We hire out robot cells to makers of lift doors, lockers and appliance fronts. We need a six-axis industrial arm with a suction gripper, on its own pedestal, that takes sheet-metal panels off a conveyor and sets them upright on a stand.

Units go from hirer to hirer. They get knocked, are driven into their end stops by new programmers, and stand unplugged between hires, yet must still know their position afterwards. Our fitters must be able to change any motor on site with hand tools, and to shift the suction cups for each panel. A power cut or lost air must not drop a panel. Duty is two shifts a day in oily dust, at 5 to 45 °C.

Our cabinets provide six 400 V servo drives and 24 V for brakes and controls, and read positions over RS-422. Air comes at 6 bar. Tools fit ISO 9409-1-100-6-M8. Each site has eight bonded M20 anchors, at the corners and mid-sides of a 720 mm square.

We expect 1,000 units a year. The maker has machining, gear cutting, sheet-metal work, welding and assembly in house, and buys castings, forgings, mouldings, profiles, heat treatment, electronics and drive parts.

| Target | Value |
|---|---|
| Payload with tool | 60 kg, centred 150 mm in front of the flange |
| Reach to wrist centre | 2.05 m |
| Speed, axes 1 to 6 | 175, 175, 175, 250, 250, 360 °/s |
| Turn of axis 1, bare arm | ±180° |
| Panel at full speed | 20 kg |
| Flat area to grip | 1,800 x 300 mm |
| Panel's end returns within | ±2 mm |
| Mass | arm 500 kg, everything 800 kg |
| Footing | 1,000 mm square |
| Arm's foot above floor | 350 to 500 mm |
| Cost to make, without cabinet | 28,000 dollars |

## Design

**What the stretched arm asks of the shoulder**

Reach comes from a 175 mm shoulder offset, a 900 mm lower arm and a forearm 960 mm long and 175 mm above the elbow: 175 + 900 + √(960² + 175²) = 2,051 mm. The flange lies 135 mm beyond the wrist centre.

Stretched level, the payload's centre is 2.16 m from axis 2, which gives 60 × 9.81 × 2.16 = 1,270 N m. I estimate the links at 80 kg at 0.35 m, 60 at 0.95, 35 at 1.55 and 10 at 1.9, which adds 1,550 N m. Axis 2 must therefore hold about 2,820 N m for as long as a program pauses there.

A spring or gas balancer would relieve it, but adds mass and a wearing part to a hired machine. A cycloidal reducer of 185 to 1 is rated 3,130 N m, and needs 2,820 / 185 = 15 N m from a 24 N m motor before losses. So there is no balancer.

About 300 N m remains, and each kilogram at the wrist takes 18 of it. That settles the materials. Base, frame and lower arm are ductile iron, for stiffness and knocks. Arm housing, gear cover and wrist housing are A356 aluminium. The forearm tube is slim, so it stays iron. At its front bearing it is 80 mm outside and 54 mm inside, and the payload bends it with 14 MPa (557 N m / 39,800 mm³).

**A full turn on axis 1**

A fixed stop 36 mm wide against a 24 mm lug, at 235 mm radius, would take about 15° out of the circle. The stop is therefore a pin that swings 35° either way in a pocket of the frame. The lug pushes it over, and the axis stops about 6° past 180°.

A harness looped outside would wind round the base. It rises instead through a 70 mm tube in a hollow reducer of 35 to 1. Motor 1 stands beside it and drives the centre gear through a 26/104 pair, 140 to 1 in all. About 0.27 m of free cable takes the half turn: 180 / 0.27 = 670° a metre, against the 800 allowed for the resolver pairs.

The arm tips this reducer's bearings with an estimated 3,500 N m at rest; they are rated 7,000. With the brakes closing at full speed I expect about 9,000, against 14,000 for moments. Three M16 foot bolts at 247 mm radius then see 9,000 / (1.5 × 0.247) = 24 kN at most.

**Where the wrist motors go**

Motors at the wrist would need short gear trains. But three of them weigh 11 kg, and a metre further out they would add 110 N m to axes 2 and 3, and take their cables across axis 4. They sit in the back of the arm housing instead. Axis 4 is driven by spur gears, 54 to 1. Axes 5 and 6 are driven by two concentric shafts through the forearm, then bevel and spur gears, 56 and 41.6 to 1. The price is more meshes, and motors that must follow the other wrist axes.

With the payload 285 mm from axis 5, that axis needs 60 × 9.81 × 0.285 = 168 N m. A 4 N m motor gives 205 after losses. Axis 4 has the same load and the same rating. Axis 6 is held to 120 N m, which is what its last pinion bears.

**Play without ground gears**

Ground flanks would give the least play, but 21 case-hardened gears and pinions per arm weigh on the cost aim. We hob or mill the teeth, have them hardened, grind the seats true to the teeth, and lap each pair. The idlers stand on pins with 0.1 mm of eccentricity, and brass shims set the bevels. That leaves 3.1, 4.5 and 5.5 minutes of arc in axes 4, 5 and 6. At the end of an 1,800 mm panel, 900 mm from the axis, axis 6 has 1.4 mm of play, or ±0.7.

**Castings, plates and the pedestal**

The large housings need cored rooms for gears and motors. At 1,000 a year sand casting suits them: patterns are cheap, and only seats and joint faces are milled. This asks for draft, 3 mm of stock and fillets. Covers held by dowels have one round hole and one slot, so the dowels' distance may scatter.

The pedestal could be cast too, but a box of 12 mm laser-cut plates with eight ribs needs no pattern. Its plates are S235, and its three foot pads are faced after welding. It raises the foot by 415 mm on an 830 mm floor plate.

**A gripper that fits the next hirer**

A welded tube frame would be light, but fixed. Two 1,600 mm rails and six cross members of slotted 40 mm aluminium profile let every cup slide after one screw is loosened. The four cups between the rails slide only as far as the next cross member or mounting plate, the other four as far as the next hose tie, and a long move needs new hose. Eight 80 mm cups span 1,624 × 250 mm.

Axis 1 at 175°/s swings the cup lips, 2.34 m out, with 22 m/s². With its whole weight added, a 20 kg panel pulls with 20 × (9.8 + 21.8) = 630 N. The cups are rated 8 × 170 = 1,360 N. The suction valve is open without power, and check valves hold the vacuum without air. Only a pulse from the release valve lets go.

On a single ejector, one leaking cup would weaken all eight. Ours is therefore a twin in one block: one half, with its own check valve, takes the upper left and lower right cups, the other half the rest. If a cup leaks, four still hold 4 × 170 = 680 N. Swing and weight pull at right angles to each other, so together they come to 20 × √(9.8² + 21.8²) = 478 N. The four cups' places put 0.294 of that on the most loaded one, 141 N of its 170. That rating is for pull, though. Along an upright sheet that faces outward only friction holds: at 0.5 on dry steel, (680 − 20 × 21.8) × 0.5 = 122 N of the panel's 196. With a leaking cup at full speed, even a dry panel therefore needs the ledges called for in the check below.

**Cables that can be changed on site**

Motor 2 and its gear fill the middle of axis 2, so no harness can pass there. The leads and resolver pairs of motors 3 to 6 run outside the lower arm in conduit, on screwed bridges, and loop over the elbow into the arm housing. The gripper's air and signals have a separate dress pack. A board in the base reads six resolvers. A lithium cell keeps it counting turns, and is changed through a cap on the connector plate.

**Building and servicing it**

The pedestal is welded, faced and anchored. Frame, reducer 1 and base come as one group onto two guide sleeves. Lower arm, arm housing, forearm and bench-built wrist follow, then harnesses, covers and gripper. Drilled marks show the zero of each axis.

Motors 1 and 2 come off from outside, motor 3 through a side hatch, and motors 4 to 6 behind the rear cover and harness plate. The pinions of motors 1 and 4 to 6 are shrunk in place, which hand tools can't do, so spare motors come with their pinions fitted. The brakes are in the motors, so the arm must be slung or propped first. Each arm must bring its own braces, bolted across axes 2 and 3, adjustable to wherever a dead motor has left it and worked out for the loaded arm; the castings need threads for them. They don't hold the wrist, so the gripper must come off before motors 4 to 6 do. Gearbox 2 must also be drained before motor 2 comes off, and the arm housing's gear room before motor 6.

**Check against the brief**

- Payload: not shown yet, even at rest; cycles at full load are to be tested. Axis 2 is the tightest, at 2,820 of 3,130 N m. That leaves under a tenth of the rating, and the link masses are only estimated, so these must be worked out, and the castings lightened if they prove too heavy.
- Reach: met, 2,051 of 2,050 mm.
- Speeds: met by motor speed, but with hardly any margin: motor 2 turns at 5,396 of its 5,400 rpm, and motor 3 at 3,529 of 3,600. Full speed under full load is to be tested.
- Axis 1: met for the bare arm, ±180°. The dress pack allows less in use; how much must be worked out and set in the cabinet.
- Panel of 20 kg: missed on oily sheet. The cups suffice for the pull of axis 1 alone, 1,360 against 630 N. Several axes at full speed together, and oily sheet held upright, are to be tested. The second will fail as it stands: at a friction of 0.1 on oil, 1,360 N carry 136 of the panel's 196 N. A panel that axis 1 swings flat, 2 m out, is also pulled sideways with 20 × 3.05² × 2 = 370 N. Adjustable ledges must therefore take all four edges, and conveyor and stand must leave room for them. Their reach has to be worked out from your panels' outlines, which the brief doesn't give.
- Grip area: met, 1,624 × 250 within 1,800 × 300 mm.
- Return within ±2 mm: to be tested. Axis 6 alone takes ±0.7, axis 5 up to ±0.6 and axis 4 ±0.4; what axes 1 to 3 add must be worked out.
- Mass: met by estimate for the arm, 425 of 500 kg. In all, 722 of 800 is too close for an estimate to show; to be reckoned from the castings and weighed.
- Footing and foot height: met, 830 of 1,000 mm, and 415 within 350 to 500.
- Anchors, tool flange, air and cabinet: met, used as given: eight M20 on a 720 mm square, six M8 on a 100 mm circle, 6 bar, 400 V, 24 V and RS-422.
- Cost: not costed yet; it must be, against the 28,000 dollars. Lapped gears, sand castings, laser-cut plates and sawn profiles serve it.
- Shifting the cups: met for short moves, by one screw each. For long ones, spare hose must come with each gripper.
- Motor changes: missed until the arm has its braces. A spare motor's pinion isn't lapped with its wheel, so the play must be measured again.
- Blows on the end stops: missed on axes 1 to 3, for the reasons given under the weak spots.
- Knocks between hires: not shown. Sockets and conduits stand exposed, and their guards are to be worked out.
- Position kept unplugged: provided for; the cell's life is to be worked out from the board's draw and tested.
- Panel kept without power or air: missed until there are ledges, for oily sheet held upright or swung flat and, at full speed, for dry sheet too. Missed also for a power cut at full speed while a cup leaks. Otherwise provided for, even with one leaking cup; the holding time is to be tested, on eight cups and on four.
- Two shifts a day in oily dust, at 5 to 45 °C: the joints have lip seals and most covers have gaskets; the life of bearings and gears is to be worked out, and life and heating are to be tested.

Weak spots: the long gripper limits axis 5 to 110° with its rails crosswise and 75° lengthwise. The stop of axis 1 has no damper, so a blow at full speed may bend the pin. New programmers will deal it such blows, and no buffer within the 6° past 180° can take them: on the link masses above, the stretched arm brings ½ × 570 kg m² × 3.05² = 2,650 J, or 25,000 N m over 6°. The cabinet must watch axes 1 to 3 and brake them ahead of their ends, whatever a program asks; for the speed that can still reach the stop, the lug needs a buffer on each flank, and pin and lug must be worked out. How far ahead each axis has to brake must be worked out too, and needs your word, as the cabinets are yours. Axes 2 and 3 land on polyurethane buffers, which can't take full speed either. On the same link masses the stretched arm brings ½ × 464 × 3.05² = 2,160 J about axis 2 and ½ × 120 × 3.05² = 560 J about axis 3. If the buffers give way by half, axis 2 lands with 180,000 N at the rear, on 24 mm, and 216,000 at the front, on 20 mm; axis 3 lands with 56,000, on 20 mm. The motors' rotors add to every blow. These buffers too must be worked out for the speed that the cabinet's braking leaves. Axes 4 to 6 have no end stops and rely on the controller. The cabinet must therefore limit them, axis 5 to the angles above, or the gripper can strike the arm; that needs your word too. A leaking cup leaves four, and a sheet that bends may load them less evenly than reckoned; that is to be tested. If the power fails at full speed as well, the brake of motor 1 slows the stretched arm with 50 × 140 / 570 = 12.3 rad/s², or 28.7 m/s² at the cups. The panel can then pull with 20 × √(28.7² + 21.8² + 9.8²) = 750 N, more than the 680 N of four cups. Programs must therefore stop the arm as soon as the vacuum switches report a leak. Even while all eight cups seal, such a power cut pulls a panel that faces outward sideways with 20 × √(28.7² + 9.8²) = 607 N, and dry friction holds only (1,360 − 436) × 0.5 = 462 N. The ledges must be strong enough for that.

The model that follows doesn't have the braces, ledges, guards or worked-out buffers yet, and the cabinet's limits and braking ahead of the stops aren't settled. All of these hold up its release: please hire out no arm without them.

design.py (build123d, millimetres) builds the pieces and their assembly, and ends with product, the parts list, where each made piece names the folder of its shop programs. Its other words: bodies: what moves as one, the first standing still; joins: how the copies of a body hold; joints: a tree, each at 0 in the pose drawn; loops: pins that close a linkage; couples: gears, screws, belts and cables; followers: pushed along until they touch; order: each copy with the way it comes from, and how far; show: about six seconds of the product at work; stands: false if it is held, hung or bolted down; mounted: what a wall, door or bench holds; pushed: stays until it is moved on; yearly: how many are made in a year; spec: the ratings, loads, sizes and flows of such a product; drives: what moves each axis; tools: tool points with their payload; harnesses: wires and cables with their ends, holds and runs, cut to length. Part 1 of 5:

FILE: design.py
"""Six-axis industrial arm (60 kg, 2.05 m) on a welded pedestal, with a suction gripper for sheet-metal panels."""
import math
from bisect import bisect
from collections import namedtuple
from contextlib import contextmanager
from dataclasses import dataclass, replace
from functools import cache
from itertools import accumulate

from build123d import *


# ---------------------------------------------------------------- how sizes are written down
PITCH = {3: 0.5, 4: 0.7, 5: 0.8, 6: 1, 8: 1.25, 10: 1.5, 12: 1.75, 14: 1.5, 16: 2, 20: 2.5}  # M14 x 1.5: oil plugs
CLEARANCE = {3: 3.4, 4: 4.5, 5: 5.5, 6: 6.6, 8: 9, 10: 11, 12: 13.5, 16: 17.5, 20: 24}
COUNTERBORE = {3: 6.5, 4: 7.6, 5: 10, 6: 10.6, 8: 15, 10: 17.5, 12: 20, 16: 34}
LEAD_IN = 0.5  # chamfer at the mouth of each seat and the end of each shaft
EDGE_BREAK = 0.4  # on cut edges that a hand meets; on castings and dress post it is milled but not drawn
SEAL_LEAD, SEAL_LEAD_ANGLE = 1, 30  # how much wider, each side, a bore begins that an O-ring or a lip seal enters
NECK_WIDTH, NECK_RADIUS = 9, 2  # the hob runs out into a neck behind each spline


def tap_drill(size):
    return round(size - PITCH[size], 1)


def on_x(x, y=0, z=0, way=1):
    return Plane((x, y, z), x_dir=(0, 1, 0), z_dir=(way, 0, 0))


def on_y(y, x=0, z=0, way=1):
    return Plane((x, y, z), x_dir=(1, 0, 0), z_dir=(0, way, 0))


def on_z(z, x=0, y=0, way=1):
    return Plane((x, y, z), x_dir=(1, 0, 0), z_dir=(0, 0, way))


def polar(radius, angle, about=(0, 0)):
    return about[0] + radius * math.cos(math.radians(angle)), about[1] + radius * math.sin(math.radians(angle))


def ring(count, circle, start=0):
    return tuple(polar(circle / 2, start + 360 * k / count) for k in range(count))


def oblong(u0, u1, v0, v1, r):
    """Corners (u, v, radius) of a rounded rectangle."""
    return (u0, v0, r), (u1, v0, r), (u1, v1, r), (u0, v1, r)


def flipped(points):
    """The same points on a face that looks the other way."""
    return tuple((u, -v, *rest) for u, v, *rest in points)[::-1]


def stepped(start, *steps):
    """Points (r, z) of a stepped shaft or bore; each step is (diameter, z where it ends)."""
    starts = [start, *(z for _, z in steps)]
    return tuple(p for (d, z1), z0 in zip(steps, starts) for p in ((d / 2, z0), (d / 2, z1)))


@dataclass(frozen=True)
class Bolts:
    """Screws of one joint. face is the tapped piece's face and looks toward the heads, which bear grip above it."""
    face: Plane
    points: tuple
    size: int
    length: float
    grip: float
    through: float = 0  # the tapped wall's thickness, where the thread runs right through
    head: str = "ISO4762"
    narrow: float = 0  # the counterbore, where the usual one has no room

    @property
    def counterbore(self):
        return self.narrow or COUNTERBORE[self.size]

    @property
    def thread(self):
        return self.through + 2 * PITCH[self.size] if self.through else self.length - self.grip + 2 * PITCH[self.size]

    @property
    def drilled(self):
        return self.thread + (0 if self.through else 2 * PITCH[self.size])

    def seen_from(self, place):
        return replace(self, face=Plane(place.inverse() * self.face.location))

    def places(self, link, height=None):
        return [link * self.face.location * Pos(u, v, self.grip if height is None else height) for u, v in self.points]


@dataclass(frozen=True)
class Seat:
    """A machined round face, cleared to above over it, with stepped bores (diameter, depth). cored: the hole that is there before.
    entered, sealed: the bores that a metal piece goes into, and those that a seal does."""
    face: Plane
    faced: float
    bores: tuple = ()
    above: float = 5
    cored: float = 0
    entered: tuple = (0,)
    sealed: tuple = ()

    def lead_in(self, k):
        """Width and depth of the chamfer at the mouth of bore k."""
        return (SEAL_LEAD, SEAL_LEAD / math.tan(math.radians(SEAL_LEAD_ANGLE))) if k in self.sealed else (LEAD_IN, LEAD_IN) if k in self.entered else None


@dataclass(frozen=True)
class Flat:
    """A milled face or pocket floor with corners (u, v, radius), cleared to above over it."""
    face: Plane
    corners: tuple
    above: float = 5


@dataclass(frozen=True)
class Holes:
    """Plain holes; those for dowels are reamed."""
    face: Plane
    points: tuple
    d: float
    depth: float
    reamed: bool = True


@dataclass(frozen=True)
class Round:
    """A turned piece along z: outside and inside points (r, z), the diameters that are ground, grooves (diameter, z, width), and necks, which are grooves with round corners."""
    outside: tuple
    inside: tuple = ()
    ground: tuple = ()
    grooves: tuple = ()
    necks: tuple = ()

    def outline(self, stock=0):
        """The half section with its square edges chamfered; stock is left on the ground diameters."""
        inside = self.inside or ((0, self.outside[0][1]), (0, self.outside[-1][1]))
        points, out = [Vector(*p) for p in dict.fromkeys(self.outside + inside[::-1])], []
        for a, p, b in zip(points[-1:] + points, points, points[1:] + points[:1]):
            u, v = (p - a).normalized(), (b - p).normalized()
            edge, extra = min(LEAD_IN, (p - a).length / 2.5, (b - p).length / 2.5), stock * (2 * p.X in self.ground)
            square = p.X > 0 and u.cross(v).Z > 0.999 and abs(u.X * u.Y) < 1e-6 and edge > 0.1
            if extra:
                along, flank = (u, v) if abs(u.X) < 1e-6 else (v, u)
                p += flank * (extra * along.Y / flank.X)
            out += [p - u * (edge + extra), p + v * (edge + extra)] if square else [p]
        return [(p.X, p.Y) for p in out]


Key = namedtuple("Key", "width height length seat way")  # DIN 6885 A; seat and way: the depths in shaft and hub
# No machine here grinds teeth. They are cut thin for what the quench adds, the seats are ground true to the hardened teeth, and each mesh is lapped
# With the play below, axes 4, 5 and 6 have 3.1, 4.5 and 5.5 minutes of arc.
BACKLASH = 0.08  # of a finished spur mesh on fixed centres; it leaves 0.11 for the wheel's run-out and the play of its seats
IDLER_BACKLASH = 0.03  # of one that is set at fitting, by a graded idler on an eccentric pin
BEVEL_BACKLASH = 0.02  # of a bevel pair, set by its shims
Spur = namedtuple("Spur", "module teeth start end shift thinned", defaults=[0, BACKLASH / 2])  # 20 degree involute teeth from z = start to end, with a gap on +x


class Spline(namedtuple("Spline", "d start end")):
    """A fine involute spline on a journal of diameter d; the shaft has a gap on +x."""
    module, shift, pressure = 0.5, -0.2, 25  # full teeth for the 30 degree stub teeth of DIN 5480, which no hob here cuts

    @property
    def teeth(self):
        return round(self.d / self.module) - 2

    @property
    def root(self):
        return over_tips(self) - 4.5 * self.module

    @property
    def bore(self):
        return self.d - 4 * self.module

    def gap(self, radius, tight=0):
        """Half the angle of the shaft's gap, in degrees."""
        thinned = -2 * self.shift * self.module * math.tan(math.radians(self.pressure)) - tight
        return math.degrees(gap_angle(self.module, self.module * self.teeth / 2, radius, thinned, self.pressure))

    def flanks(self, small, large, tight=0):
        """Three points of each flank between two diameters, in order round the shaft."""
        radii = small / 2, (small + large) / 4, large / 2
        return [[polar(r, 360 * k / self.teeth + side * self.gap(r, tight)) for r in radii[::side]] for k in range(self.teeth) for side in (-1, 1)]

    def hub_flanks(self):
        return self.flanks(self.bore - 0.2, self.d - 0.06)


class Bevel(namedtuple("Bevel", "teeth mate width module pressure addendum", defaults=[2.5, 20, 0.85])):
    """A bevel gear of a square pair: the apex is the origin, its back lies toward +z, and a gap lies on +x."""

    @property
    def dedendum(self):
        return self.addendum + 0.2

    @property
    def cone(self):
        return math.atan2(self.teeth, self.mate)

    @property
    def distance(self):
        return self.module * math.hypot(self.teeth, self.mate) / 2

    @property
    def toe(self):
        return 1 - self.width / self.distance

    def pair(self):
        return self, self._replace(teeth=self.mate, mate=self.teeth)

    def at(self, height, share=1):
        """(r, z) at so many modules above the pitch cone, at a share of the cone distance."""
        s, c, h = math.sin(self.cone), math.cos(self.cone), height * self.module
        return share * (self.distance * s + h * c), share * (self.distance * c - h * s)

    def flank(self, height):
        """The point of the first gap's +y flank on the back cone, at that height."""
        r, z = self.at(height)
        pitch = self.at(0)[0] / math.cos(self.cone)
        angle = gap_angle(self.module, pitch, pitch + height * self.module, BEVEL_BACKLASH / 2, self.pressure) / math.cos(self.cone)
        return Vector(r * math.cos(angle), r * math.sin(angle), z)

    def blank(self, back, steps, bores=(), across=0, **more):
        """The turned blank: face cone, back cone to z = back, then the steps of its shank. across: the diameter that the tips are turned down to."""
        tip, heel, root = self.at(self.addendum, self.toe), self.at(self.addendum), self.at(-self.dedendum, self.toe)
        front = math.ceil(root[1] + 0.2)
        dish = (tip[0] - (front - tip[1]) / math.tan(self.cone), front)
        crown = ((across / 2, heel[1] * across / 2 / heel[0]), (across / 2, heel[1] + (heel[0] - across / 2) * math.tan(self.cone))) if across else (heel,)
        outside = (tip, *crown, (heel[0] - (back - heel[1]) / math.tan(self.cone), back), *stepped(back, *steps))
        return Round(outside, (tip, dish, *stepped(front, *(bores or [(0, steps[-1][1])]))), **more)


def gap_angle(module, pitch, radius, thinned, pressure=20):
    """Half the angle of an involute tooth gap at a radius."""
    def involute(angle):
        return math.tan(angle) - angle
    pressure = math.radians(pressure)
    return (math.pi * module / 2 + thinned) / (2 * pitch) - involute(pressure) + involute(math.acos(min(1, pitch * math.cos(pressure) / radius)))


def centres(a, b):
    return a.module * (a.teeth + b.teeth) / 2


def over_tips(gear):
    return round(gear.module * (gear.teeth + 2 + 2 * gear.shift), 2)


# ---------------------------------------------------------------- axes
# Each link is drawn with the arm at zero: x forward, y to the robot's left, z up.
PEDESTAL_HEIGHT = 415
SHOULDER_HEIGHT, SHOULDER_OFFSET = 495, 175
LOWER_ARM_LENGTH, ELBOW_OFFSET, FOREARM_LENGTH, WRIST_LENGTH = 900, 175, 960, 135
POSE = (-64.5, -4, -6.2, -48, 18, 52)
# The ranges are the bare arm's. This long gripper clears the arm to 110 degrees of axis 5 with its rails crosswise, but only to 75 with them lengthwise: its programs must stay inside that.
RANGES = ((-180, 180), (-90, 150), (-180, 75), (-400, 400), (-125, 120), (-400, 400))
SPEEDS = (175, 175, 175, 250, 250, 360)
PAYLOAD = 60

# ---------------------------------------------------------------- pedestal
FLOOR_PLATE, FLOOR_THICK, FLOOR_CORNER = 830, 20, 45
TOP_PLATE, TOP_THICK, TOP_CORNER, TOP_VENT = 590, 24, 105, 120
TOP_STOCK = 1  # on top of that; it is faced off under the feet after welding
COLUMN, COLUMN_THICK = 380, 12
COLUMN_PORT, COLUMN_PORT_HEIGHT = 130, 110  # the supply passes through two walls
COLUMN_HEIGHT = PEDESTAL_HEIGHT - FLOOR_THICK - TOP_THICK
RIB_THICK, RIB_TOP, RIB_FOOT, RIB_TOE, RIB_RADIUS, RIB_CORNER = 20, 100, 220, 90, 40, 25
ANCHOR_SPAN, ANCHOR_LENGTH = 720, 65
ANCHORS = tuple((i * ANCHOR_SPAN / 2, j * ANCHOR_SPAN / 2) for i in (-1, 0, 1) for j in (-1, 0, 1) if i or j)

# ---------------------------------------------------------------- sizes that several pieces share
STOCK, CORE_RADIUS = 3, 4  # on the machined faces of castings; in their inside corners
PRESS = 0.09  # interference of an aluminium ring
TIGHT, FIRM, WARM = 0.012, 0.024, 0.044  # that of bearing seats: k5; m5 and N6; N7 in aluminium, still tight at 60 C
BOND = 0.02  # play of a pin that is set in retaining compound
PILOT_PLAY = 0.04  # off each spigot, and off a seal's race that a bearing has to pass
SLIP = 0.04  # in a hub that slides onto a bearing's journal
GASKET, GASKET_SHEET = 0.8, 1  # as fitted, and as cut: the screws squeeze it by a fifth
SHIM = 0.5  # each is picked from 0.2 to 0.8 at fitting; where a stack has one at each end, their sum sets the bearings and their difference the bevels' play
KEY, MOTOR_KEY = Key(6, 6, 18, 3.5, 2.8), Key(8, 7, 28, 4, 3.3)
DOWEL, DOWEL_LENGTH = 8, 20
DOWEL_SLOT = (DOWEL + 2, DOWEL + 0.02)  # length and width; a cover takes one dowel in a reamed hole and the other in this slot, so that their distance may scatter
BRIDGE_SPAN, BRIDGE_PITCH, BRIDGE_LENGTH, BRIDGE_WIDTH, BRIDGE_HEIGHT, BRIDGE_THICK = 78, 104, 120, 22, 18, 2.5
BRIDGE_HOLE, BRIDGE_HOLES = 7, ((-BRIDGE_PITCH / 2, 0), (BRIDGE_PITCH / 2, 0))
TIE_SLOT, TIE_SLOTS_AT = (10, 3), (-27, -9, 9)
BRIDGE_PAD = oblong(-72, 72, -20, 20, 6)
TRUNK, BRANCH = 23.2, 16.8  # across corrugated conduit NW 17 and NW 12
TRUNK_RISE, TRUNK_AT = 19, 26  # the trunk's place in its holder, and the holder's on a bridge
TRUNK_HOLES, TRUNK_BOLT = ((TRUNK_AT, 0),), Bolts(on_z(0), ((0, 0),), 5, 12, 3.5, head="ISO7380")
PLUG_LENGTH = 10  # DIN 906 M14 x 1.5


def bridge_bolts(face):
    return Bolts(face, BRIDGE_HOLES, 6, 10, BRIDGE_THICK)


def oil_hole(face, wall):
    return Bolts(face, ((0, 0),), 14, PLUG_LENGTH, 0, through=wall)


def radial(radius, angle, z):
    """A face that looks away from the z axis."""
    return Plane((*polar(radius, angle), z), z_dir=(*polar(1, angle), 0))


def zero_mark(face):
    """A drilled mark. Each axis has one on either link; they line up at zero, where the motor's turn count is set."""
    return Holes(face, ((0, 0),), 4, 3, False)


# ---------------------------------------------------------------- servo motors: the flange is z = 0, the shaft points to +z
# Motors 1 to 3 end in a keyed stub that the gear is screwed onto; the pinions of motors 4 to 6 are smaller than the shaft, and are pressed into its end.
# inside: from where to where stator, brake and resolver lie along z; turns: how far the winding stands out at each end of the stack
# The large motor's air gap is 94 across and 110 long: 16 kPa on it give 24 N m for long, enough for the stretched arm with its payload.
Motor = namedtuple("Motor", "side corner flange length pilot spigot circle screw shaft reach fit fit_length stator rotor o_ring cord turns inside")
LARGE = Motor(170, 222, 16, 218, 110, 4, 165, 10, 35, 60, 28, 55, 134, 94, 118, 2.5, 12, ((-150, -16), (-184, -158), (-208, -188)))
MEDIUM = LARGE._replace(side=140, corner=186, reach=37, fit_length=32, stator=120, rotor=70, turns=14, inside=((-126, -26), (-172, -146), (-205, -185)))
SMALL = Motor(80, 104, 10, 165, 70, 3, 90, 5, 24, 16, 16, 30, 68, 38, 73, 1.5, 8, ((-96, -20), (-130, -111), (-155, -140)))
MOTOR_SEALS = {LARGE.shaft: (47, 7), SMALL.shaft: (35, 7)}  # DIN 3760 A, across and wide; each lies flush in the spigot, and keeps the gears' oil from winding and brake
REAR_HUB = 80  # across the hub of the large motor's rear bearing, which reaches in under the winding
CROSS_HOLE = Holes(on_x(SMALL.shaft / 2, 0, 7), ((0, 0),), 4, SMALL.shaft, False)  # for the spring pin that locks a pinion's shank
LIFTING_THREAD = Bolts(on_y(-LARGE.side / 2, 0, -143, -1), ((0, 0),), 8, 12, 0)  # closed by a screw
TERMINAL_HEIGHT, TERMINAL_PITCH = 20, 22  # the two sockets on a motor's back


def motor_bolts(motor, face):
    """face is the seat, and looks toward the motor."""
    return Bolts(face, ring(4, motor.circle, 45), motor.screw, 20 if motor is SMALL else 30, motor.flange)


def shaft_bolt(motor, length, grip, head="ISO4762"):
    """The screw that draws a gear onto the motor's stub."""
    return Bolts(on_z(motor.reach), ((0, 0),), 8, length, grip, head=head)


def motor_key_at(motor):
    return motor.reach - MOTOR_KEY.length / 2 - 2


MOTOR_COVER, MOTOR_COVER_ROOM, MOTOR_COVER_POCKET = oblong(-85, 85, -85, 85, 26), oblong(-70, 70, -70, 70, 63), oblong(43, 83, 43, 83, 19)
MOTOR_COVER_HEIGHT, COVER_WALL = 48, 5
MOTOR_COVER_BOLTS = Bolts(on_z(-GASKET), ((-32, -74), (32, -74), (32, 74), (-32, 74)), 5, 45, 36)
GROMMET_X = 78
MOTOR_COVER_NOTCHES = [Flat(on_z(TERMINAL_HEIGHT, GROMMET_X, way=-1), corners, TERMINAL_HEIGHT) for corners in (oblong(-26, 19, -22, 22, 6), oblong(-4, 4, -27, 27, 3.5))]

# ---------------------------------------------------------------- cycloidal reducers: the carrier's face is z = 0
# Their seats in base, frame and lower arm are circled on the gantry machine, not bored: the machining centre is too small for these castings
Reducer = namedtuple("Reducer", "carrier flange flange_from flange_to body length bore ratio o_ring")
REDUCER_1 = Reducer(245, 325, 12, 40, 284, 100, 110, 35, 165)
REDUCER_2 = Reducer(256, 330, 10, 72, 284, 116, 36, 185, 196)
REDUCER_3 = Reducer(150, 226, 6, 30, 190, 70, 36, 121, 132)
REDUCER_CORD = 2.5
CASE_1_O_RING = REDUCER_1.body - 4
CASE_1_GROOVE = (CASE_1_O_RING, 46, 3.3)
DRAIN_ANGLE, DRAIN_RADIUS, DRAIN_BORE = 52.5, 70, 10  # the oil port in the carrier of reducer 1

# ---------------------------------------------------------------- base
BASE_RIM = 6  # the ring stands this far above the feet's soles
BASE_SEAT, BASE_DECK = 165, 138  # top and underside of the deck that carries reducer 1
BASE_OUTSIDE = ((0, BASE_RIM, 0), (238, BASE_RIM, 0), (235, 98, 6), (219, 124, 6), (203, 126, 4), (197, 114, 4), (152, 122, 8), (140, 172, 0), (0, 172, 0))
BASE_OPENING, BASE_COVER, BASE_COVER_THICK, BASE_LEDGE = 366, 404, 3, 20
BASE_INSIDE = ((0, -30, 0), (BASE_OPENING / 2, -30, 0), (BASE_OPENING / 2, BASE_LEDGE, 0), (226, BASE_LEDGE, 6), (223, 94, 14), (196, 102, 10), (142, 110, 10), (132, BASE_DECK - STOCK, 8),
               (37, BASE_DECK - STOCK, 0), (36, 195, 0), (0, 195, 0))
BASE_COVER_SEAT = Seat(on_z(BASE_RIM + STOCK, way=-1), BASE_COVER + 4, cored=BASE_OPENING)
BASE_COVER_BOLTS = Bolts(BASE_COVER_SEAT.face, ring(12, 386, 15), 5, 12, BASE_COVER_THICK + GASKET, through=BASE_LEDGE - BASE_RIM - STOCK, head="ISO7380")
BASE_RIBS = [a for a in range(15, 360, 15) if a % 120 and abs(a - 180) > 40]
FOOT_CIRCLE, FOOT_HEIGHT, FOOT_ANGLES = 494, 40, (0, 120, 240)
FOOT = (-STOCK, oblong(207, 281, -44, 44, 24)), (BASE_RIM, oblong(205, 283, -46, 46, 24)), (FOOT_HEIGHT + 4, oblong(165, 281, -44, 44, 24)), (156, oblong(172, 218, -38, 38, 10))
FOOT_HOLES = Bolts(on_z(0), ring(3, FOOT_CIRCLE), 16, 70, FOOT_HEIGHT, through=TOP_THICK, head="ISO4017")
FOOT_WASHER = (30, 17, 3)
FOOT_BOLTS = replace(FOOT_HOLES, grip=FOOT_HEIGHT + FOOT_WASHER[2])
GUIDE, GUIDED_FEET = 22, FOOT_HOLES.points[1:]  # a sleeve round each rear bolt places the arm on its pedestal
GUIDE_SLEEVE = Round(stepped(-5, (GUIDE - TIGHT, 8)), stepped(-5, (17, 8)), ground=(GUIDE - TIGHT,))
TOP_GUIDE_HOLES, FOOT_GUIDE_HOLES = Holes(on_z(TOP_THICK), GUIDED_FEET, GUIDE, 6), Holes(on_z(0, way=-1), flipped(GUIDED_FEET), GUIDE, 10)
FOOT_SOLES = [Seat(on_z(0, *p, way=-1), 124) for p in FOOT_BOLTS.points]
FOOT_PADS = [Seat(on_z(TOP_THICK, *p), 110, above=TOP_STOCK + 0.2) for p in FOOT_BOLTS.points]
BOX_BACK, BOX_HALF, BOX_TOP = -305, 150, 162
BOX_OPENING = oblong(-120, 120, 28, 138, 14)
BOX_FACE = Flat(on_x(BOX_BACK, way=-1), flipped(oblong(-160, 160, -4, 172, 10)))
BASE_TOP_SEAT = Seat(on_z(BASE_SEAT + 4), 290, ((REDUCER_1.carrier, 4), (80, 36)), cored=70)
BASE_UNDER_SEAT = Seat(on_z(BASE_DECK, way=-1), 230, ((80, 4),), cored=70, sealed=(0,))
CARRIER_1_BOLTS = Bolts(on_z(BASE_SEAT, way=-1), flipped(ring(12, 200, DRAIN_ANGLE + 15)), 12, 45, BASE_SEAT - BASE_DECK)
DRAIN_MOUTH = Holes(radial(150, DRAIN_ANGLE, 152), ((0, 0),), 18, 7, False)
BASE_DRAIN = oil_hole(DRAIN_MOUTH.face.offset(-8.5), 0)  # two drillings lead to it from the lowest point of gearbox 1
DRAIN_WAYS = Holes(BASE_DRAIN.face, ((0, 0),), DRAIN_BORE, 70.5, False), Holes(on_z(BASE_SEAT), (polar(DRAIN_RADIUS, DRAIN_ANGLE),), DRAIN_BORE + 2, 18.5, False)
BASE_BRIDGE = bridge_bolts(Plane((-150, 0, 92), x_dir=(0, 1, 0), z_dir=(0, 0, -1)))
STOP_LUG = oblong(-262, -208, -12, 12, 6)
STOP_LUG_TOP = 205
STOP_LUG_FLARE = (BOX_TOP - 1, oblong(-284, -192, -40, 40, 20)), (BOX_TOP + 8, oblong(-265, -205, -15, 15, 8))  # it stays under the stop pin's tip
STOP_LUG_RIB = (BOX_TOP - 1, oblong(-298, -240, -7, 7, 4)), (STOP_LUG_TOP - 6, oblong(-259, -242, -5, 5, 3))
EARTH_BOSS = oblong(-66, -42, 113, 160, 6)  # (y, z), under the box's roof
BASE_EARTH = Bolts(on_x(-268, -54, 125, -1), ((0, 0),), 6, 10, 1)
BASE_EARTH_PAD = Flat(BASE_EARTH.face, oblong(-18, 18, -10, 18, 6))
PANEL_THICK = 4
PANEL = oblong(-140, 140, 10, 156, 14)
PANEL_BOLTS = Bolts(BOX_FACE.face, flipped([(y, z) for y in (-122, 0, 122) for z in (19, 147)]), 6, 12, PANEL_THICK + GASKET, head="ISO7380")
POWER_SOCKET_AT, SIGNAL_SOCKET_AT, BATTERY_AT, BOARD_AT, EARTH_AT = (-84, 83), (-28, 115), (-28, 62), (56, 83), (-54, 98)  # (y, z) on the panel
POWER_CUTOUT, SIGNAL_CUTOUT, POWER_SHROUD = (36, 74), 20, oblong(-21, 21, -39, 39, 4)
POWER_SOCKET_HOLES = tuple((u, v) for u in (-16, 16) for v in (-45, 45))
SIGNAL_SOCKET_HOLES = tuple((u, v) for u in (-13, 13) for v in (-13, 13))
BATTERY_HOLES, BATTERY_CUTOUT, BATTERY_NECK, CELL = ((0, -26), (0, 26)), 32, 11, (26.2, 50)  # IEC size C
BOARD_SIZE, BOARD_THICK, BOARD_STANDOFF = (112, 96), 1.6, 10
BOARD_HOLES = tuple((u, v) for u in (-51, 51) for v in (-43, 43))
BOARD_SOCKETS = {"J1": (27, 39, 0), "J2": (27, 28, 0), "J3": (-30, 39, 0), "J4": (-30, 28, 0), "J5": (-6, 39, 0), "J6": (-6, 28, 0), "J7": (-48, 16, 90), "J8": (-48, -11, 90)}  # x, y, turn
CABLE_TUBE = Round(stepped(-5, (106, 0), (80 - PILOT_PLAY, 174)), stepped(-5, (70, 174)), ground=(80 - PILOT_PLAY,), grooves=((76.8, 20, 2.65),))
CABLE_TUBE_BOLTS = Bolts(BASE_UNDER_SEAT.face, ring(4, 94, 45), 5, 14, 5)

# ---------------------------------------------------------------- frame, which turns on axis 1
FRAME_SKIRT = 180
FRAME_DRUM = ((0, FRAME_SKIRT - STOCK, 0), (170, FRAME_SKIRT - STOCK, 0), (170, 278, 8), (140, 310, 8), (50, 321, 0), (0, 321, 0))
FRAME_GEAR_ROOM = ((0, 150, 0), (161, 150, 0), (161, 202, 0), (139, 202, 0), (139, 236, 0), (156, 244, 8), (156, 274, 8), (132, 298, 6), (38, 299, 0), (38, 330, 0), (0, 330, 0))
RING_FACE, MOTOR_2_FACE = -26, 62
FRAME_RING = ((0, RING_FACE - STOCK, 0), (190, RING_FACE - STOCK, 0), (194, 0, 0), (192, MOTOR_2_FACE, 6), (176, MOTOR_2_FACE, 3), (170, 10, 8), (101, 10, 3), (97, MOTOR_2_FACE + STOCK, 0), (0, MOTOR_2_FACE + STOCK, 0))
FRAME_NECK = [(200, -20, 150, -90, 90, 2.5, 0), (245, -10, 205, -112, 120, 2.6, 0), (285, 10, 228, -104, 112, 2.8, 0), (308, 45, 245, -74, 96, 3, 0), (326, 62, 262, -27, 78, 3.5, 0), (345, 70, 268, -22, 58, 4, 0)]
NECK_RELIEF, NECK_RELIEF_SIDE = oblong(100, 300, 185, 360, 5), -55  # (x, z) and y: room for the lower arm up to its front stop
SKIRT_SEAT = Seat(on_z(FRAME_SKIRT, way=-1), 350, ((REDUCER_1.flange + 3, 25), (REDUCER_1.body, 66)), cored=274, sealed=(1,))
CASE_1_BOLTS = Bolts(on_z(BASE_SEAT + REDUCER_1.flange_to, way=-1), ring(16, 304, 11.25), 10, 35, 17)
TUBE_SEAL_SEAT = Seat(on_z(302, way=-1), 112, ((100, 10), (84, 21)), cored=72, sealed=(0,))
CENTRE_GEAR, MOTOR_1_TEETH = Spur(2, 104, 107, 127), Spur(2, 26, 46, 70, thinned=0.06)
MOTOR_1_AT = polar(centres(CENTRE_GEAR, MOTOR_1_TEETH), 165)
MOTOR_1_SEAT = Seat(on_z(340, *MOTOR_1_AT), 0, ((LARGE.pilot, 6), (70, 46)))
MOTOR_1_PAD = Flat(MOTOR_1_SEAT.face, oblong(-95, 84, -95, 95, 10), 7)
MOTOR_1_TOWER = ((-120, 215, 10), (-52, 300, 10), (-52, 346, 3), (-203, 346, 3), (-203, 300, 30), (-168, 215, 10))  # (x, z)
MOTOR_1_BOLTS = motor_bolts(LARGE, MOTOR_1_SEAT.face)
CARRIER_2_SEAT = Seat(on_y(RING_FACE, SHOULDER_OFFSET, SHOULDER_HEIGHT, -1), 350, ((REDUCER_2.carrier, 6),), above=40, cored=100)
CARRIER_2_BOLTS = Bolts(on_y(RING_FACE + 6, SHOULDER_OFFSET, SHOULDER_HEIGHT), ring(16, 234, 11.25), 12, 45, 27)
MOTOR_2_SEAT = Seat(on_y(MOTOR_2_FACE, SHOULDER_OFFSET, SHOULDER_HEIGHT), 204, ((LARGE.pilot, 18),), cored=100)
MOTOR_2_BOLTS = motor_bolts(LARGE, MOTOR_2_SEAT.face)
FRAME_BRIDGES = [bridge_bolts(Plane((x, y, 314), x_dir=(way, 0, 0))) for x, y, way in ((-35, -112, 1), (25, 125, -1))]
LEVEL_PLUG = Plane((*polar(161.5, -70), 287), z_dir=(*polar(32, -70), 30))  # square to the drum's shoulder; it spills at z = 282, half way up the teeth of centre gear and pinion
FRAME_OIL = [oil_hole(on_z(319, -78, -72), 22), oil_hole(LEVEL_PLUG, 13)]  # gearbox 1: filler and level plug
SHOULDER_OIL = [oil_hole(Plane((SHOULDER_OFFSET, 43, SHOULDER_HEIGHT + way * 105), x_dir=(1, 0, 0), z_dir=(0, *polar(1, way * 55))), 54) for way in (1, -1)]  # those of gearbox 2
SHOULDER_OIL_BOSS = [(y, oblong(-half, half, 82, top, 3)) for y, half, top in ((8, 12.4, 114.2), (31, 11.9, 113.4), (57, 11.3, 95.2))]  # a face square to each plug
STOP_PIVOT, STOP_TILT, STOP_SWING = (235, 285), 21, 35  # (x, z); the pin stays where the lug last pushed it
WAVE_WASHER, WAVE_HEIGHT = (24, 13, 1.2), 3.1  # DIN 137 B 12, as fitted; it is 5 high when free
STOP_PIN_WIDTH, STOP_PIN_LENGTH, STOP_PIN_THICK = 36, 94, 25
STOP_POCKET = STOP_PIN_THICK + WAVE_HEIGHT
STOP_BOSS = ((195, 262, 6), (266, 262, 10), (266, 330, 6), (195, 312, 6))  # (x, z)
STOP_PIVOT_HOLE = Holes(on_x(266, 0, STOP_PIVOT[1]), ((0, 0),), 12, 62)
RING_TAB = oblong(SHOULDER_OFFSET - 14, SHOULDER_OFFSET + 14, 680, 697, 3)  # (x, z); it carries the zero mark of axis 2
OVERRUN = 1.5  # a damper lands so many degrees past the end of its axis' range
FRONT_STOP = oblong(112, 160, 167, 193, 3)  # (x, z) as the lower arm sees it when it lands
FRONT_STOP_AT, FRONT_STOP_END = Pos(SHOULDER_OFFSET, 0, SHOULDER_HEIGHT) * Rot(0, RANGES[1][1] + OVERRUN, 0), 98
REAR_STOP = (0, oblong(-184, -124, 255, 346, 6)), (154, oblong(-180, -128, 308, 343, 6))  # -y and (x, z)
REAR_STOP_FACE = Flat(on_z(340, -154, -108), oblong(-36, 36, -56, 56, 10), 7)

# ---------------------------------------------------------------- lower arm, about axis 2
ARM_WALL = 10
ARM_ROWS = [(s, y0, y1, -deep, deep, 4.5, 0) for s, y0, y1, deep in (
    (-85, -222, -112, 100), (40, -222, -108, 116), (120, -222, -92, 120), (205, -222, -64, 111), (300, -225, -76, 102),
    (400, -229, -97, 96), (535, -234, -126, 90), (650, -238, -129, 86), (800, -240, -130, 81), (LOWER_ARM_LENGTH, -240, -136, 73))]
ARM_PLANE = Plane((0, 0, 0), x_dir=(0, 0, 1), z_dir=(-1, 0, 0))
HUB_FACE = RING_FACE + 6 - REDUCER_2.flange_to
ARM_HUB = ((0, -STOCK, 0), (170, -STOCK, 0), (170, 76, 14), (100, 102, 0), (0, 102, 0))
ARM_HUB_ROOM = ((0, -20, 0), (138, -20, 0), (138, 14, 0), (144, 18, 0), (144, 34, 4), (158, 42, 6), (158, 68, 8), (95, 91, 0), (0, 91, 0))
HUB_SEAT = Seat(on_y(HUB_FACE), 348, ((REDUCER_2.body, 20),), above=34, cored=270)
CASE_2_BOLTS = Bolts(HUB_SEAT.face, ring(16, 306, 11.25), 10, 60, 42)
ELBOW_FACE, ELBOW_CAP_FACE, ELBOW_WEB = -131, -240, 27
ELBOW_HUB = ((0, -STOCK, 0), (110, -STOCK, 0), (110, 54, 10), (78, 70, 6), (76, 112, 0), (0, 112, 0))
CARRIER_3_SEAT = Seat(on_y(ELBOW_FACE, 0, LOWER_ARM_LENGTH), 232, ((REDUCER_3.carrier, 3),), cored=56)
CARRIER_3_BOLTS = Bolts(on_y(ELBOW_FACE - 3, 0, LOWER_ARM_LENGTH, -1), ring(12, 100, 15), 12, 45, ELBOW_WEB)
CAP_SEAT = Seat(on_y(ELBOW_CAP_FACE, 0, LOWER_ARM_LENGTH, -1), 160, ((122, ELBOW_FACE - 3 - ELBOW_WEB - ELBOW_CAP_FACE),), cored=56)
CAP_BOLTS = Bolts(CAP_SEAT.face, ring(4, 137, 45), 5, 12, 4, head="ISO7380")
ELBOW_CAP = Round((*stepped(-3, (121.8, 0), (150, 4)), (61, 4), (52, 10)), stepped(-3, (104, 4), (0, 10)))
ARM_BRIDGES = [bridge_bolts(on_y(y, 0, s, -1)) for y, s in ((-224, 150), (-242, 750))]
ARM_TAB = ((-80, 206, 0), (-50, 206, 2), (-50, 222, 4), (-62, 262, 4), (-80, 262, 0))  # (y, z); it carries the zero mark of axis 2
ARM_BOSSES = [Bolts(on_y(y, 0, s, -1), ((-x, 0), (x, 0)), 8, 8, 0) for x, y, s in ((70, -225, 340), (62, -234, 570))]  # threads for the user's equipment
ARM_EARTH = replace(BASE_EARTH, face=on_y(-226, 0, 260, -1))
ARM_EARTH_PAD = Flat(ARM_EARTH.face, oblong(-18, 18, -18, 18, 6))
HUB_PLUG = oil_hole(Plane((126, -193, 18), x_dir=(*polar(1, 20), 0), z_dir=(*polar(1, -70), 0)), 22)
HUB_PLUG_BOSS = oblong(-50, 21, -21, 21, 20)
Damper = namedtuple("Damper", "length width height screw screw_length grip")  # the screw's head lies a third of the height under the face
DAMPER, SMALL_DAMPER, DAMPER_PAD = Damper(50, 50, 24, 8, 20, 8), Damper(40, 24, 20, 6, 16, 7), 80


def damper_bolt(damper, face, wall=0):
    return Bolts(face, ((0, 0),), damper.screw, damper.screw_length, damper.grip, through=wall)


DAMPER_BOLTS = [damper_bolt(DAMPER, on_x(104, -140, 334), 18), damper_bolt(DAMPER, on_x(-120, -128, 334, -1))]  # the second meets the frame's rear stop
SHOULDER_DAMPER = damper_bolt(SMALL_DAMPER, on_x(FRONT_STOP[0][0] - SMALL_DAMPER.height, -82, 180))  # it meets the frame's front stop
SHOULDER_DAMPER_BOSS, SHOULDER_DAMPER_POCKET = oblong(-104, -59, 163, 197, 4), Flat(SHOULDER_DAMPER.face, oblong(-20.5, 32, -18, 18, 5.5), 26)
# An iron lug under the elbow has a damper on each flank, which the arm housing meets squarely at either end of axis 3.
ELBOW_LUG, ELBOW_LUG_HALF = oblong(-140, -103, 732, 784, 3), 20  # (y, z), and half its length along x
HOUSING_NOSE, HOUSING_NOSE_END = oblong(-121, -88, -4, 30, 5), 158  # (y, z) and x of the housing's part that lands on the front one
ELBOW_DAMPERS = [damper_bolt(SMALL_DAMPER, Plane(place)) for place in (
    Pos(0, 0, LOWER_ARM_LENGTH) * Rot(0, RANGES[2][1] + OVERRUN, 0) * Pos(137, -116, -1.4 - SMALL_DAMPER.height), on_x(-ELBOW_LUG_HALF, -116, 762, -1).location * Rot(0, 0, 90))]

# ---------------------------------------------------------------- gears of axes 4 to 6 in the arm housing
MOTOR_TEETH, LONG_MOTOR_TEETH = Spur(1, 18, 23, 39), Spur(1, 17, 45, 61, 0.3)
FIRST_TEETH, OUTER_TEETH = Spur(1, 120, 4, 18), Spur(1, 151, 0, 14, -0.3)
COUNTER_TEETH, TUBE_TEETH = Spur(1.5, 18, 82, 106), Spur(1.5, 146, 0, 20)
AXIS_4_AT = (0, ELBOW_OFFSET)  # (y, z)
COUNTER_AT = polar(centres(COUNTER_TEETH, TUBE_TEETH), 22, AXIS_4_AT)
WRIST_MOTORS_AT = (polar(centres(MOTOR_TEETH, FIRST_TEETH), 160, COUNTER_AT), polar(centres(LONG_MOTOR_TEETH, OUTER_TEETH), 125, AXIS_4_AT), polar(centres(MOTOR_TEETH, FIRST_TEETH), -56, AXIS_4_AT))
END_WASHER, PINION_WASHER, END_GAP = (28, 8.4, 3), (34, 8.4, 3), 0.2  # a shaft ends so far inside its hub
END_GRIP, GEAR_HUB = END_WASHER[2] + END_GAP, 42
GEAR_BOLTS = shaft_bolt(LARGE, 16, END_GRIP, "ISO7380"), shaft_bolt(LARGE, 45, 30), shaft_bolt(MEDIUM, 30, 15)
MOTOR_1_PINION = Round(stepped(5, (GEAR_HUB, 46), (56, 70)), stepped(5, (LARGE.fit - TIGHT, LARGE.reach + END_GAP), (36, 70)), ground=(LARGE.fit - TIGHT,))
SHANK, SHANK_END = SMALL.fit + FIRM, SMALL.reach - SMALL.fit_length  # it bottoms in the shaft, and has no shoulder where it leaves it
MOTOR_PINION, LONG_MOTOR_PINION = (Round(stepped(SHANK_END, (SHANK, teeth.start), (over_tips(teeth), teeth.end)), ground=(SHANK,), grooves=((14.8, teeth.start - 6, 6),))  # the groove lets the hob run out
                                   for teeth in (MOTOR_TEETH, LONG_MOTOR_TEETH))
FIRST_WHEEL = Round(stepped(0, (26.5, 1), (34, 4), (122, 18), (34, 20)), stepped(0, (20, 20)), ground=(20,))
OUTER_WHEEL = Round(stepped(0, (over_tips(OUTER_TEETH), 14), (50, 44), (41, 46)), stepped(0, (35 + SLIP, 22), (37, 46)), ground=(35 + SLIP,))
COUNTERSHAFT = Round(stepped(0, (20 + TIGHT, 32), (23, 82), (30, 106), (23, 108), (20 - TIGHT, 120)), ground=(20 + TIGHT, 20 - TIGHT))
TUBE_WHEEL = Round(stepped(0, (222, 20), (89, 26 - SHIM)), stepped(0, (55 - TIGHT, 10), (48, 20), (80 + SLIP, 26 - SHIM)), ground=(55 - TIGHT, 80 + SLIP))

# ---------------------------------------------------------------- arm housing and its covers, about axis 3; outlines are (y, z, radius)
HOUSING_BACK, HOUSING_FRONT, HOUSING_SIDE = -115, 135, ELBOW_FACE - 3 + REDUCER_3.flange_to
HOUSING_TOP = ((-122, 45, 30), (200, 45, 20), (200, 310, 70), (-122, 310, 60))
HOUSING_BELLY = [(x, ((-99, left, 8), (side, right, 22), (side, 130, 8), (-99, 130, 8))) for x, left, right, side in (
    (HOUSING_BACK - STOCK, -104, -85, 194), (0, -114, -88, 197), (62, -99, -85, 195), (87, -64, -60, 192))]
HOUSING_RELIEF = (44, -100, 178)  # x, y, z of the step in which the elbow dampers run; the rear one lands on its end
MOTOR_ROOM = ((-90, -94, 14), (187, -77, 16), (190, 301, 62), (-113, 301, 52), (-113, 196, 8), (-90, 180, 8))
GEAR_ROOM = ((-111, 86, 20), (84, 86, 20), (100, 134, 16), (189, 134, 14), (189, 299, 60), (-111, 299, 50))
CABLE_DUCT = oblong(106, 176, 80, 124, 20)
MOTOR_WALL, MOTOR_FACE, GEAR_FLOOR = 50, 48, 68
CASE_3_SEAT = Seat(on_y(HOUSING_SIDE, way=-1), 234, ((REDUCER_3.body, 42),), above=20, cored=146)
CASE_3_BOLTS = Bolts(CASE_3_SEAT.face, ring(16, 208, 11.25), 8, 30, 15)
WRIST_MOTOR_SEATS = [Seat(on_x(MOTOR_FACE, *at, -1), 0, ((SMALL.pilot, 3.5), (26, 22))) for at in WRIST_MOTORS_AT]
WRIST_MOTOR_PADS = [Flat(seat.face, oblong(-45, 45, -45, 45, 25)) for seat in WRIST_MOTOR_SEATS]
WRIST_MOTOR_BOLTS = [motor_bolts(SMALL, seat.face) for seat in WRIST_MOTOR_SEATS]
FLOOR_SEATS = [Seat(on_x(GEAR_FLOOR, *at), 0, ((42 - TIGHT, 12), (34, 13))) for at in (AXIS_4_AT, COUNTER_AT)]
HOUSING_FRONT_FACE = Flat(on_x(HOUSING_FRONT), oblong(-135, 213, 32, 323, 25))
HOUSING_BACK_FACE = Flat(on_x(HOUSING_BACK, way=-1), flipped(oblong(-135, 213, -120, 323, 25)))
NOSE_BOLTS = Bolts(on_x(HOUSING_FRONT), ((-106, 241), (-106, 109), (-78, 63), (124, 137), (184, 160), (168, 281), (20, 297), (182, 62)), 8, 45, 30)
NOSE_DOWELS = ((-91, 280), (184, 196))
REAR_COVER = ((-99, -104, 22), (194, -85, 24), (198, 308, 68), (-120, 308, 58), (-120, 190, 22), (-99, 160, 22))
REAR_COVER_HEIGHT = 62
REAR_COVER_BOLTS = Bolts(on_x(HOUSING_BACK, way=-1), flipped(((-109, 198), (0, 297), (186, 235), (184, 40), (60, -83), (-88, 125))), 5, 45, 35 + GASKET)
# The harness plate stands behind the wrist motors, and its tongue reaches toward the cable duct. At each station (place, pitch), three slots take two ties
LOOM_THICK, LOOM_RADIUS, LOOM_BEND, LOOM_FROM, LOOM_TO, LOOM_MIDDLE = 3, 4, 111, 112, 175, 136
LOOM_PLATE = ((LOOM_TO, LOOM_BEND, 0), (LOOM_TO, 263, 8), (90, 263, 4), (90, 227, 4), (LOOM_FROM, 227, 4), (LOOM_FROM, 201, 4), (-80, 201, 4), (-80, 165, 4), (LOOM_FROM, 165, 4), (LOOM_FROM, LOOM_BEND, 0))
LOOM_TONGUE = ((LOOM_FROM, 0, 0), (LOOM_FROM, -70, 6), (LOOM_TO, -70, 6), (LOOM_TO, 0, 0))  # from the bend on
TONGUE_FACE = on_y(LOOM_BEND - LOOM_RADIUS - LOOM_THICK, 0, LOOM_RADIUS + LOOM_THICK)
TONGUE_STATIONS = {"fork": (Pos(LOOM_MIDDLE, -45), 18)}
PLATE_STATIONS = {"rise": (Pos(LOOM_MIDDLE, 150), 12), **{name: (Pos(*at) * Rot(0, 0, 90), 12) for name, at in (("four", (100, 245)), ("band", (85, 183)), ("five", (-5, 183)))}}
LOOM_HOLES = ((168, 135), (168, 205), (-73, 174))
LOOM_BOLTS = Bolts(REAR_COVER_BOLTS.face, flipped(LOOM_HOLES), 5, 12, LOOM_THICK, head="ISO7380")
HOUSING_OIL = [oil_hole(on_z(308, 100, 70), 10), oil_hole(on_y(198.4, 82, 230), 10)]
HATCH_FACE, HATCH_THICK = on_y(201), 3  # motor 3 comes out through this side; outlines on it are (x, -z)
HATCH, HATCH_LID = oblong(-75, 75, -75, 75, 26), ((-93, -93, 40), (86, -93, 36), (86, 85, 44), (-93, 85, 36))
HATCH_FLATS = Flat(HATCH_FACE, oblong(-110, 110, -110, 110, 25)), Flat(HATCH_FACE.offset(-9), HATCH, 9 + STOCK)
HATCH_BOLTS = Bolts(HATCH_FACE, ((80.5, -40), (80.5, 40), (40, 80), (-40, 80), (-84, 40), (-84, -40), (-40, -84), (40, -84)), 4, 10, HATCH_THICK + GASKET, head="ISO7380")
POST_THICK, POST_RADIUS, POST_BEND = 8, 15, 22
POST_FOOT = ((-20, -30, 3), (20, -30, 3), (20, 125, 1.5), (POST_BEND, 125, 0), (POST_BEND, 180, 0), (-20, 180, 3))

POST_HEAD = ((0, 125, 0), (36, 125, 3), (63, 270, 5), (93, 270, 8), (93, 355, 8), (5, 355, 8), (5, 270, 8), (29, 270, 5), (12, 180, 3), (0, 180, 0))  # from the bend on
SLEEVE, CONDUIT, CLAMP_RISE = 55.5, 31, 36
CLAMP_BOLTS = Bolts(Plane((POST_BEND + POST_RADIUS + POST_THICK, 312, -64), x_dir=(0, -1, -1), z_dir=(1, 0, 0)), ((-43, 0), (43, 0)), 6, 16, 8, through=POST_THICK)
POST_BOLTS = Bolts(on_y(-116, 95, 195, -1), ((0, -16), (0, 46)), 8, 20, POST_THICK)
POST_PAD = Flat(POST_BOLTS.face, oblong(-24, 24, -34, 100, 6), 6)
POST_BOSS = oblong(-30, 43, -40, 75, 6)  # behind the pad
NOSE_SLAB, NOSE_FRONT = 200, 320
NOSE_CONE = ((0, 190, 0), (112, 190, 0), (111, 197, 0), (95, 218, 40), (81, 270, 150), (67, NOSE_FRONT + STOCK, 0), (0, NOSE_FRONT + STOCK, 0))
NOSE_ROOM = ((0, 120, 0), (114, 120, 0), (114, 163, 2), (51, 163, 0), (51, 192, 0), (74, 214, 8), (72, 262, 20), (51, 282, 0), (51, 345, 0), (0, 345, 0))
TUBE_WHEEL_AT, REAR_BEARING_AT, FRONT_BEARING_AT = 140, 166, 290
NOSE_FACE = Flat(on_x(HOUSING_FRONT, way=-1), flipped(HOUSING_FRONT_FACE.corners))
NOSE_DOWEL_HOLES = Holes(NOSE_BOLTS.face, NOSE_DOWELS, DOWEL, 12), Holes(NOSE_FACE.face, flipped(NOSE_DOWELS), DOWEL, 12)
COVER_ROOM = oblong(-110, 188, 136, 298, 56)
NOSE_REAR_SEATS = [Seat(on_x(REAR_BEARING_AT, *AXIS_4_AT, -1), 120, ((110 - WARM, 16),), cored=100), Seat(on_x(164, *COUNTER_AT, -1), 50, ((42 - TIGHT, 12), (34, 13)))]
NOSE_FRONT_SEAT = Seat(on_x(NOSE_FRONT, *AXIS_4_AT), 144, ((110 - WARM, NOSE_FRONT - FRONT_BEARING_AT),), cored=100, sealed=(0,))
ENTRY_BOX, ENTRY_BOX_FRONT = oblong(-60, 45, 49, 112, 8), 236
ENTRY_DUCT = ((205, -62, 0), (205, -35, 50), (169, 35, 50), (169, 172, 4), (191, 172, 8), (191, 50, 40), (229, -10, 40), (229, -62, 0))  # (x, y)
DUCT_BEND = ((82, 60, 14), (170, 60, 20), (176, 124, 20), (108, 124, 20))  # where it turns into the cable duct
ENTRY_LOW, ENTRY_HIGH = 58, 98

# ---------------------------------------------------------------- forearm tube and drive shafts, along axis 4 from axis 3
WRIST_BACK = -300  # from axis 5
TUBE_END = FOREARM_LENGTH + WRIST_BACK
GUIDE_AT, GUIDE_SEAT, SHAFT_TUBE = 636, 86, 42.4
SHAFT_GUIDE = Round(stepped(GUIDE_AT, (GUIDE_SEAT + PRESS, GUIDE_AT + 10)), stepped(GUIDE_AT, (SHAFT_TUBE + 0.5, GUIDE_AT + 10)))  # holds the outer shaft's end up until the wrist's jaws centre it
TUBE_START, OUTER_SEAL_END = 160, 167  # the outer shaft's seal sits in the tube itself, so that the wheel's bolted joint lies wholly in the oil
FOREARM_TUBE = Round((*stepped(TUBE_START, (80 + TIGHT, 306), (90, 322)), (65, 322), (64, 330), (55, 362), (51.5, 385), (50, 420), (50, 585), (53, 606), (60, 622), (75, 644), (75, TUBE_END), *stepped(TUBE_END, (100 - PILOT_PLAY, TUBE_END + 8))),
                     (*stepped(TUBE_START, (55, OUTER_SEAL_END), (49, 172)), (27, 180), (27, 325), (41, 385), (41, 600), (40, GUIDE_AT), *stepped(GUIDE_AT, (GUIDE_SEAT, TUBE_END + 8))), ground=(80 + TIGHT, 90), grooves=((96.8, TUBE_END + 2.5, 2.65),))
TUBE_WHEEL_BOLTS = Bolts(on_z(TUBE_START, way=-1), ring(10, 68), 6, 30, 20)
WRIST_BOLTS = Bolts(on_z(TUBE_END, way=-1), ring(6, 130), 8, 30, 14)
WRIST_DOWEL = Holes(on_z(TUBE_END), ring(1, 130, 90), DOWEL, 12)
WRIST_BOLT_POCKETS = [Flat(Plane((*polar(57, 60 * k), TUBE_END - WRIST_BOLTS.grip), x_dir=(0, 0, 1), z_dir=(*polar(1, 60 * k), 0)), oblong(-38, 0, -10.5, 10.5, 3.5), 19) for k in range(6)]
OUTER_WHEEL_AT, INNER_SHAFT_AT = 94, GEAR_FLOOR - 12
THRUST_WASHER = (34, 20, 1.5)  # pressed on the inner shaft before its wheel, 0.5 from the outer shaft's end: each shaft keeps the other in its bearing's seat
THRUST_WASHER_AT = INNER_SHAFT_AT + 32

# ---------------------------------------------------------------- wrist, about axis 5
CROSS_TEETH, IDLER_TEETH, WRIST_TEETH = (Spur(2, *sizes, IDLER_BACKLASH / 2) for sizes in ((14, 84, 111, 0.3), (49, 86, 110, -0.3), (59, 86, 110, 0.3)))
TURN_TEETH = WRIST_TEETH._replace(start=89)
BEVEL_PINION, BEVEL_WHEEL = Bevel(22, 33, 13).pair()
MITRE, MITRE_WHEEL = Bevel(18, 20, 10).pair()
LAST_PINION, LAST_WHEEL = Bevel(18, 24, 18, module=3.5, pressure=25, addendum=0.9).pair()  # at the 240 N m peak: 420 MPa at the root, 1240 on the flank
IDLER_X = -centres(IDLER_TEETH, WRIST_TEETH)
CROSS_X = IDLER_X - centres(IDLER_TEETH, CROSS_TEETH)
CHEEK_IN, CHEEK_OUT = 57, 84
WRIST_ROWS = [(x, -high, high, -wide, wide, n, 0) for x, high, wide, n in ((WRIST_BACK - STOCK, 76, 75, 2), (-286, 76, 77, 2.1), (-250, 77, 102, 4), (-200, 78, 120, 6), (-20, 82, 128, 6), (84, 82, 128, 6))]
WRIST_PLANE = on_y(0, way=-1)
FORK_GAP = ((110, -100, 0), (110, 100, 0), (-152, 100, 0), (-124, 60, 40), (-72, 0, 25), (-124, -60, 40), (-152, -100, 0))
BEVEL_ROOM = ((-226, -60, 20), (-140, -62, 14), (-90, 0, 14), (-140, 62, 14), (-226, 60, 20))
CHEEK_SEAL_DEPTH = 25
CHEEK_SEATS = [Seat(on_y(way * CHEEK_OUT, way=way), 0, ((100 - WARM, 16), (93, 18), (85, CHEEK_SEAL_DEPTH)), cored=76, sealed=(2,)) for way in (1, -1)]
CHEEK_FACES = [Flat(seat.face, oblong(-290, 100, -92, 92, 25)) for seat in CHEEK_SEATS]
CARTRIDGE_FLAT, CARTRIDGE_FLANGE = 45, 10
CARTRIDGE_SEATS = [Seat(on_y(way * (CHEEK_OUT - CARTRIDGE_FLANGE), CROSS_X, way=way), 0, ((88, 28),), cored=80) for way in (1, -1)]
CARTRIDGE_OUTLINE = ((-CARTRIDGE_FLAT, -57, 30), (CARTRIDGE_FLAT, -57, 30), (CARTRIDGE_FLAT, 57, 30), (-CARTRIDGE_FLAT, 57, 30))
CARTRIDGE_POCKETS = [Flat(seat.face, oblong(-45.5, 45.5, -57.5, 57.5, 30), CARTRIDGE_FLANGE) for seat in CARTRIDGE_SEATS]
CARTRIDGE_BOLTS = [Bolts(seat.face, tuple((u, v) for u in (-20, 20) for v in (-48, 48)), 5, 14, 4.5) for seat in CARTRIDGE_SEATS]
# An idler's pin stands in the cheek and in the side cover. Its journal is eccentric: turned by its slot, it shares the play between the two meshes, and the idler is picked by tooth thickness, in steps of 0.01, to suit its hardened mates.
IDLER_SPIGOT, IDLER_DEPTH, IDLER_THROW = 20, 16, 0.1
IDLER_BEARING_FROM, IDLER_BEARING_TO, IDLER_PIN_END = 89, 107, 117
IDLER_SLOT = Flat(on_z(IDLER_PIN_END - 2), oblong(-14, 14, -2, 2, 1.8), 2)
IDLER_SEATS = [Seat(on_y(way * CHEEK_OUT, IDLER_X, way=way), 0, ((IDLER_SPIGOT, IDLER_DEPTH),)) for way in (1, -1)]
IDLER_BOLTS = [Bolts(seat.face.offset(-IDLER_DEPTH), ((0, 0),), 6, 50, 38, through=16) for seat in IDLER_SEATS]
INPUT_FLANGE_AT = 102  # behind the cross shafts
INPUT_DEPTH = CROSS_X - INPUT_FLANGE_AT - WRIST_BACK
INPUT_SEAT = Seat(on_x(WRIST_BACK, way=-1), 162, ((100, INPUT_DEPTH), (66, 78)), cored=58, sealed=(0, 1))
INPUT_BOLTS = Bolts(INPUT_SEAT.face.offset(-INPUT_DEPTH), ring(4, 80, 45), 5, 18, 8)
WRIST_OIL = [oil_hole(on_z(way * 78, -180, way=way), 18) for way in (1, -1)]
SIDE_COVER = ((-238, -62, 35), (79, -83, 77), (79, 83, 77), (-238, 62, 35))
SIDE_COVER_HEIGHT, SIDE_COVER_RIDGE = 34, ((-212, -26, 22), (44, -42, 38), (44, 42, 38), (-212, 26, 22))
SIDE_COVER_BOLTS = [Bolts(seat.face, tuple((x, s * z) for x, z in ((37, 64), (-68, 66), (-229, 32)) for s in (-1, 1)), 5, 16, 7) for seat in CHEEK_SEATS]
SIDE_DOWELS = [Holes(face, ((IDLER_X, -61), (IDLER_X, 61)), DOWEL, 11) for face in (*(seat.face for seat in CHEEK_SEATS), on_z(0, way=-1))]  # in the two cheeks, and in a cover
COVER_PIN_SEAT = Seat(on_z(IDLER_BEARING_TO + 0.05 - CHEEK_OUT, IDLER_X, way=-1), 40, ((IDLER_SPIGOT, 10.5),), above=STOCK)
DOG_WIDTH, DOG_LENGTH, DOG_END, HEXAGON, HEXAGON_END, COUPLING_PLAY = 10, 12, 135, 12, 134, 0.01
COUPLING_AT = FOREARM_LENGTH + CROSS_X
OUTER_SHAFT_END, INNER_SHAFT_END = (COUPLING_AT - end + DOG_LENGTH - 1 for end in (DOG_END, HEXAGON_END))
SHAFT_BUSH, SHAFT_BUSH_AT, INNER_SEAL_AT = (26, 20, 20), 621, 642
OUTER_SHAFT = Round(stepped(OUTER_WHEEL_AT - 4, (35 + TIGHT, TUBE_WHEEL_AT + 10), (40, OUTER_SEAL_END + 4), (SHAFT_TUBE, OUTER_SHAFT_END)),
                    stepped(OUTER_WHEEL_AT - 4, (24, SHAFT_BUSH_AT), (SHAFT_BUSH[0], INNER_SEAL_AT), (28, OUTER_SHAFT_END)), ground=(35 + TIGHT, 40), grooves=((33, OUTER_WHEEL_AT - 1.6, 1.6),))
INNER_SHAFT = Round(stepped(INNER_SHAFT_AT, (20 + TIGHT, THRUST_WASHER_AT + THRUST_WASHER[2]), (22, SHAFT_BUSH_AT - 1), (20 - PILOT_PLAY, INNER_SHAFT_END)),
                    stepped(INNER_SHAFT_AT, (0, INNER_SHAFT_END - 18), (HEXAGON - 0.2, INNER_SHAFT_END)), ground=(20 + TIGHT, 20 - PILOT_PLAY))
INPUT_CLIP_AT, INPUT_SEAL_AT = 110 + SHIM, 122
INPUT_O_RING, INPUT_GROOVE = (62, 2), (62.8, 92, 2.65)  # it closes the bevel room toward the dry tube
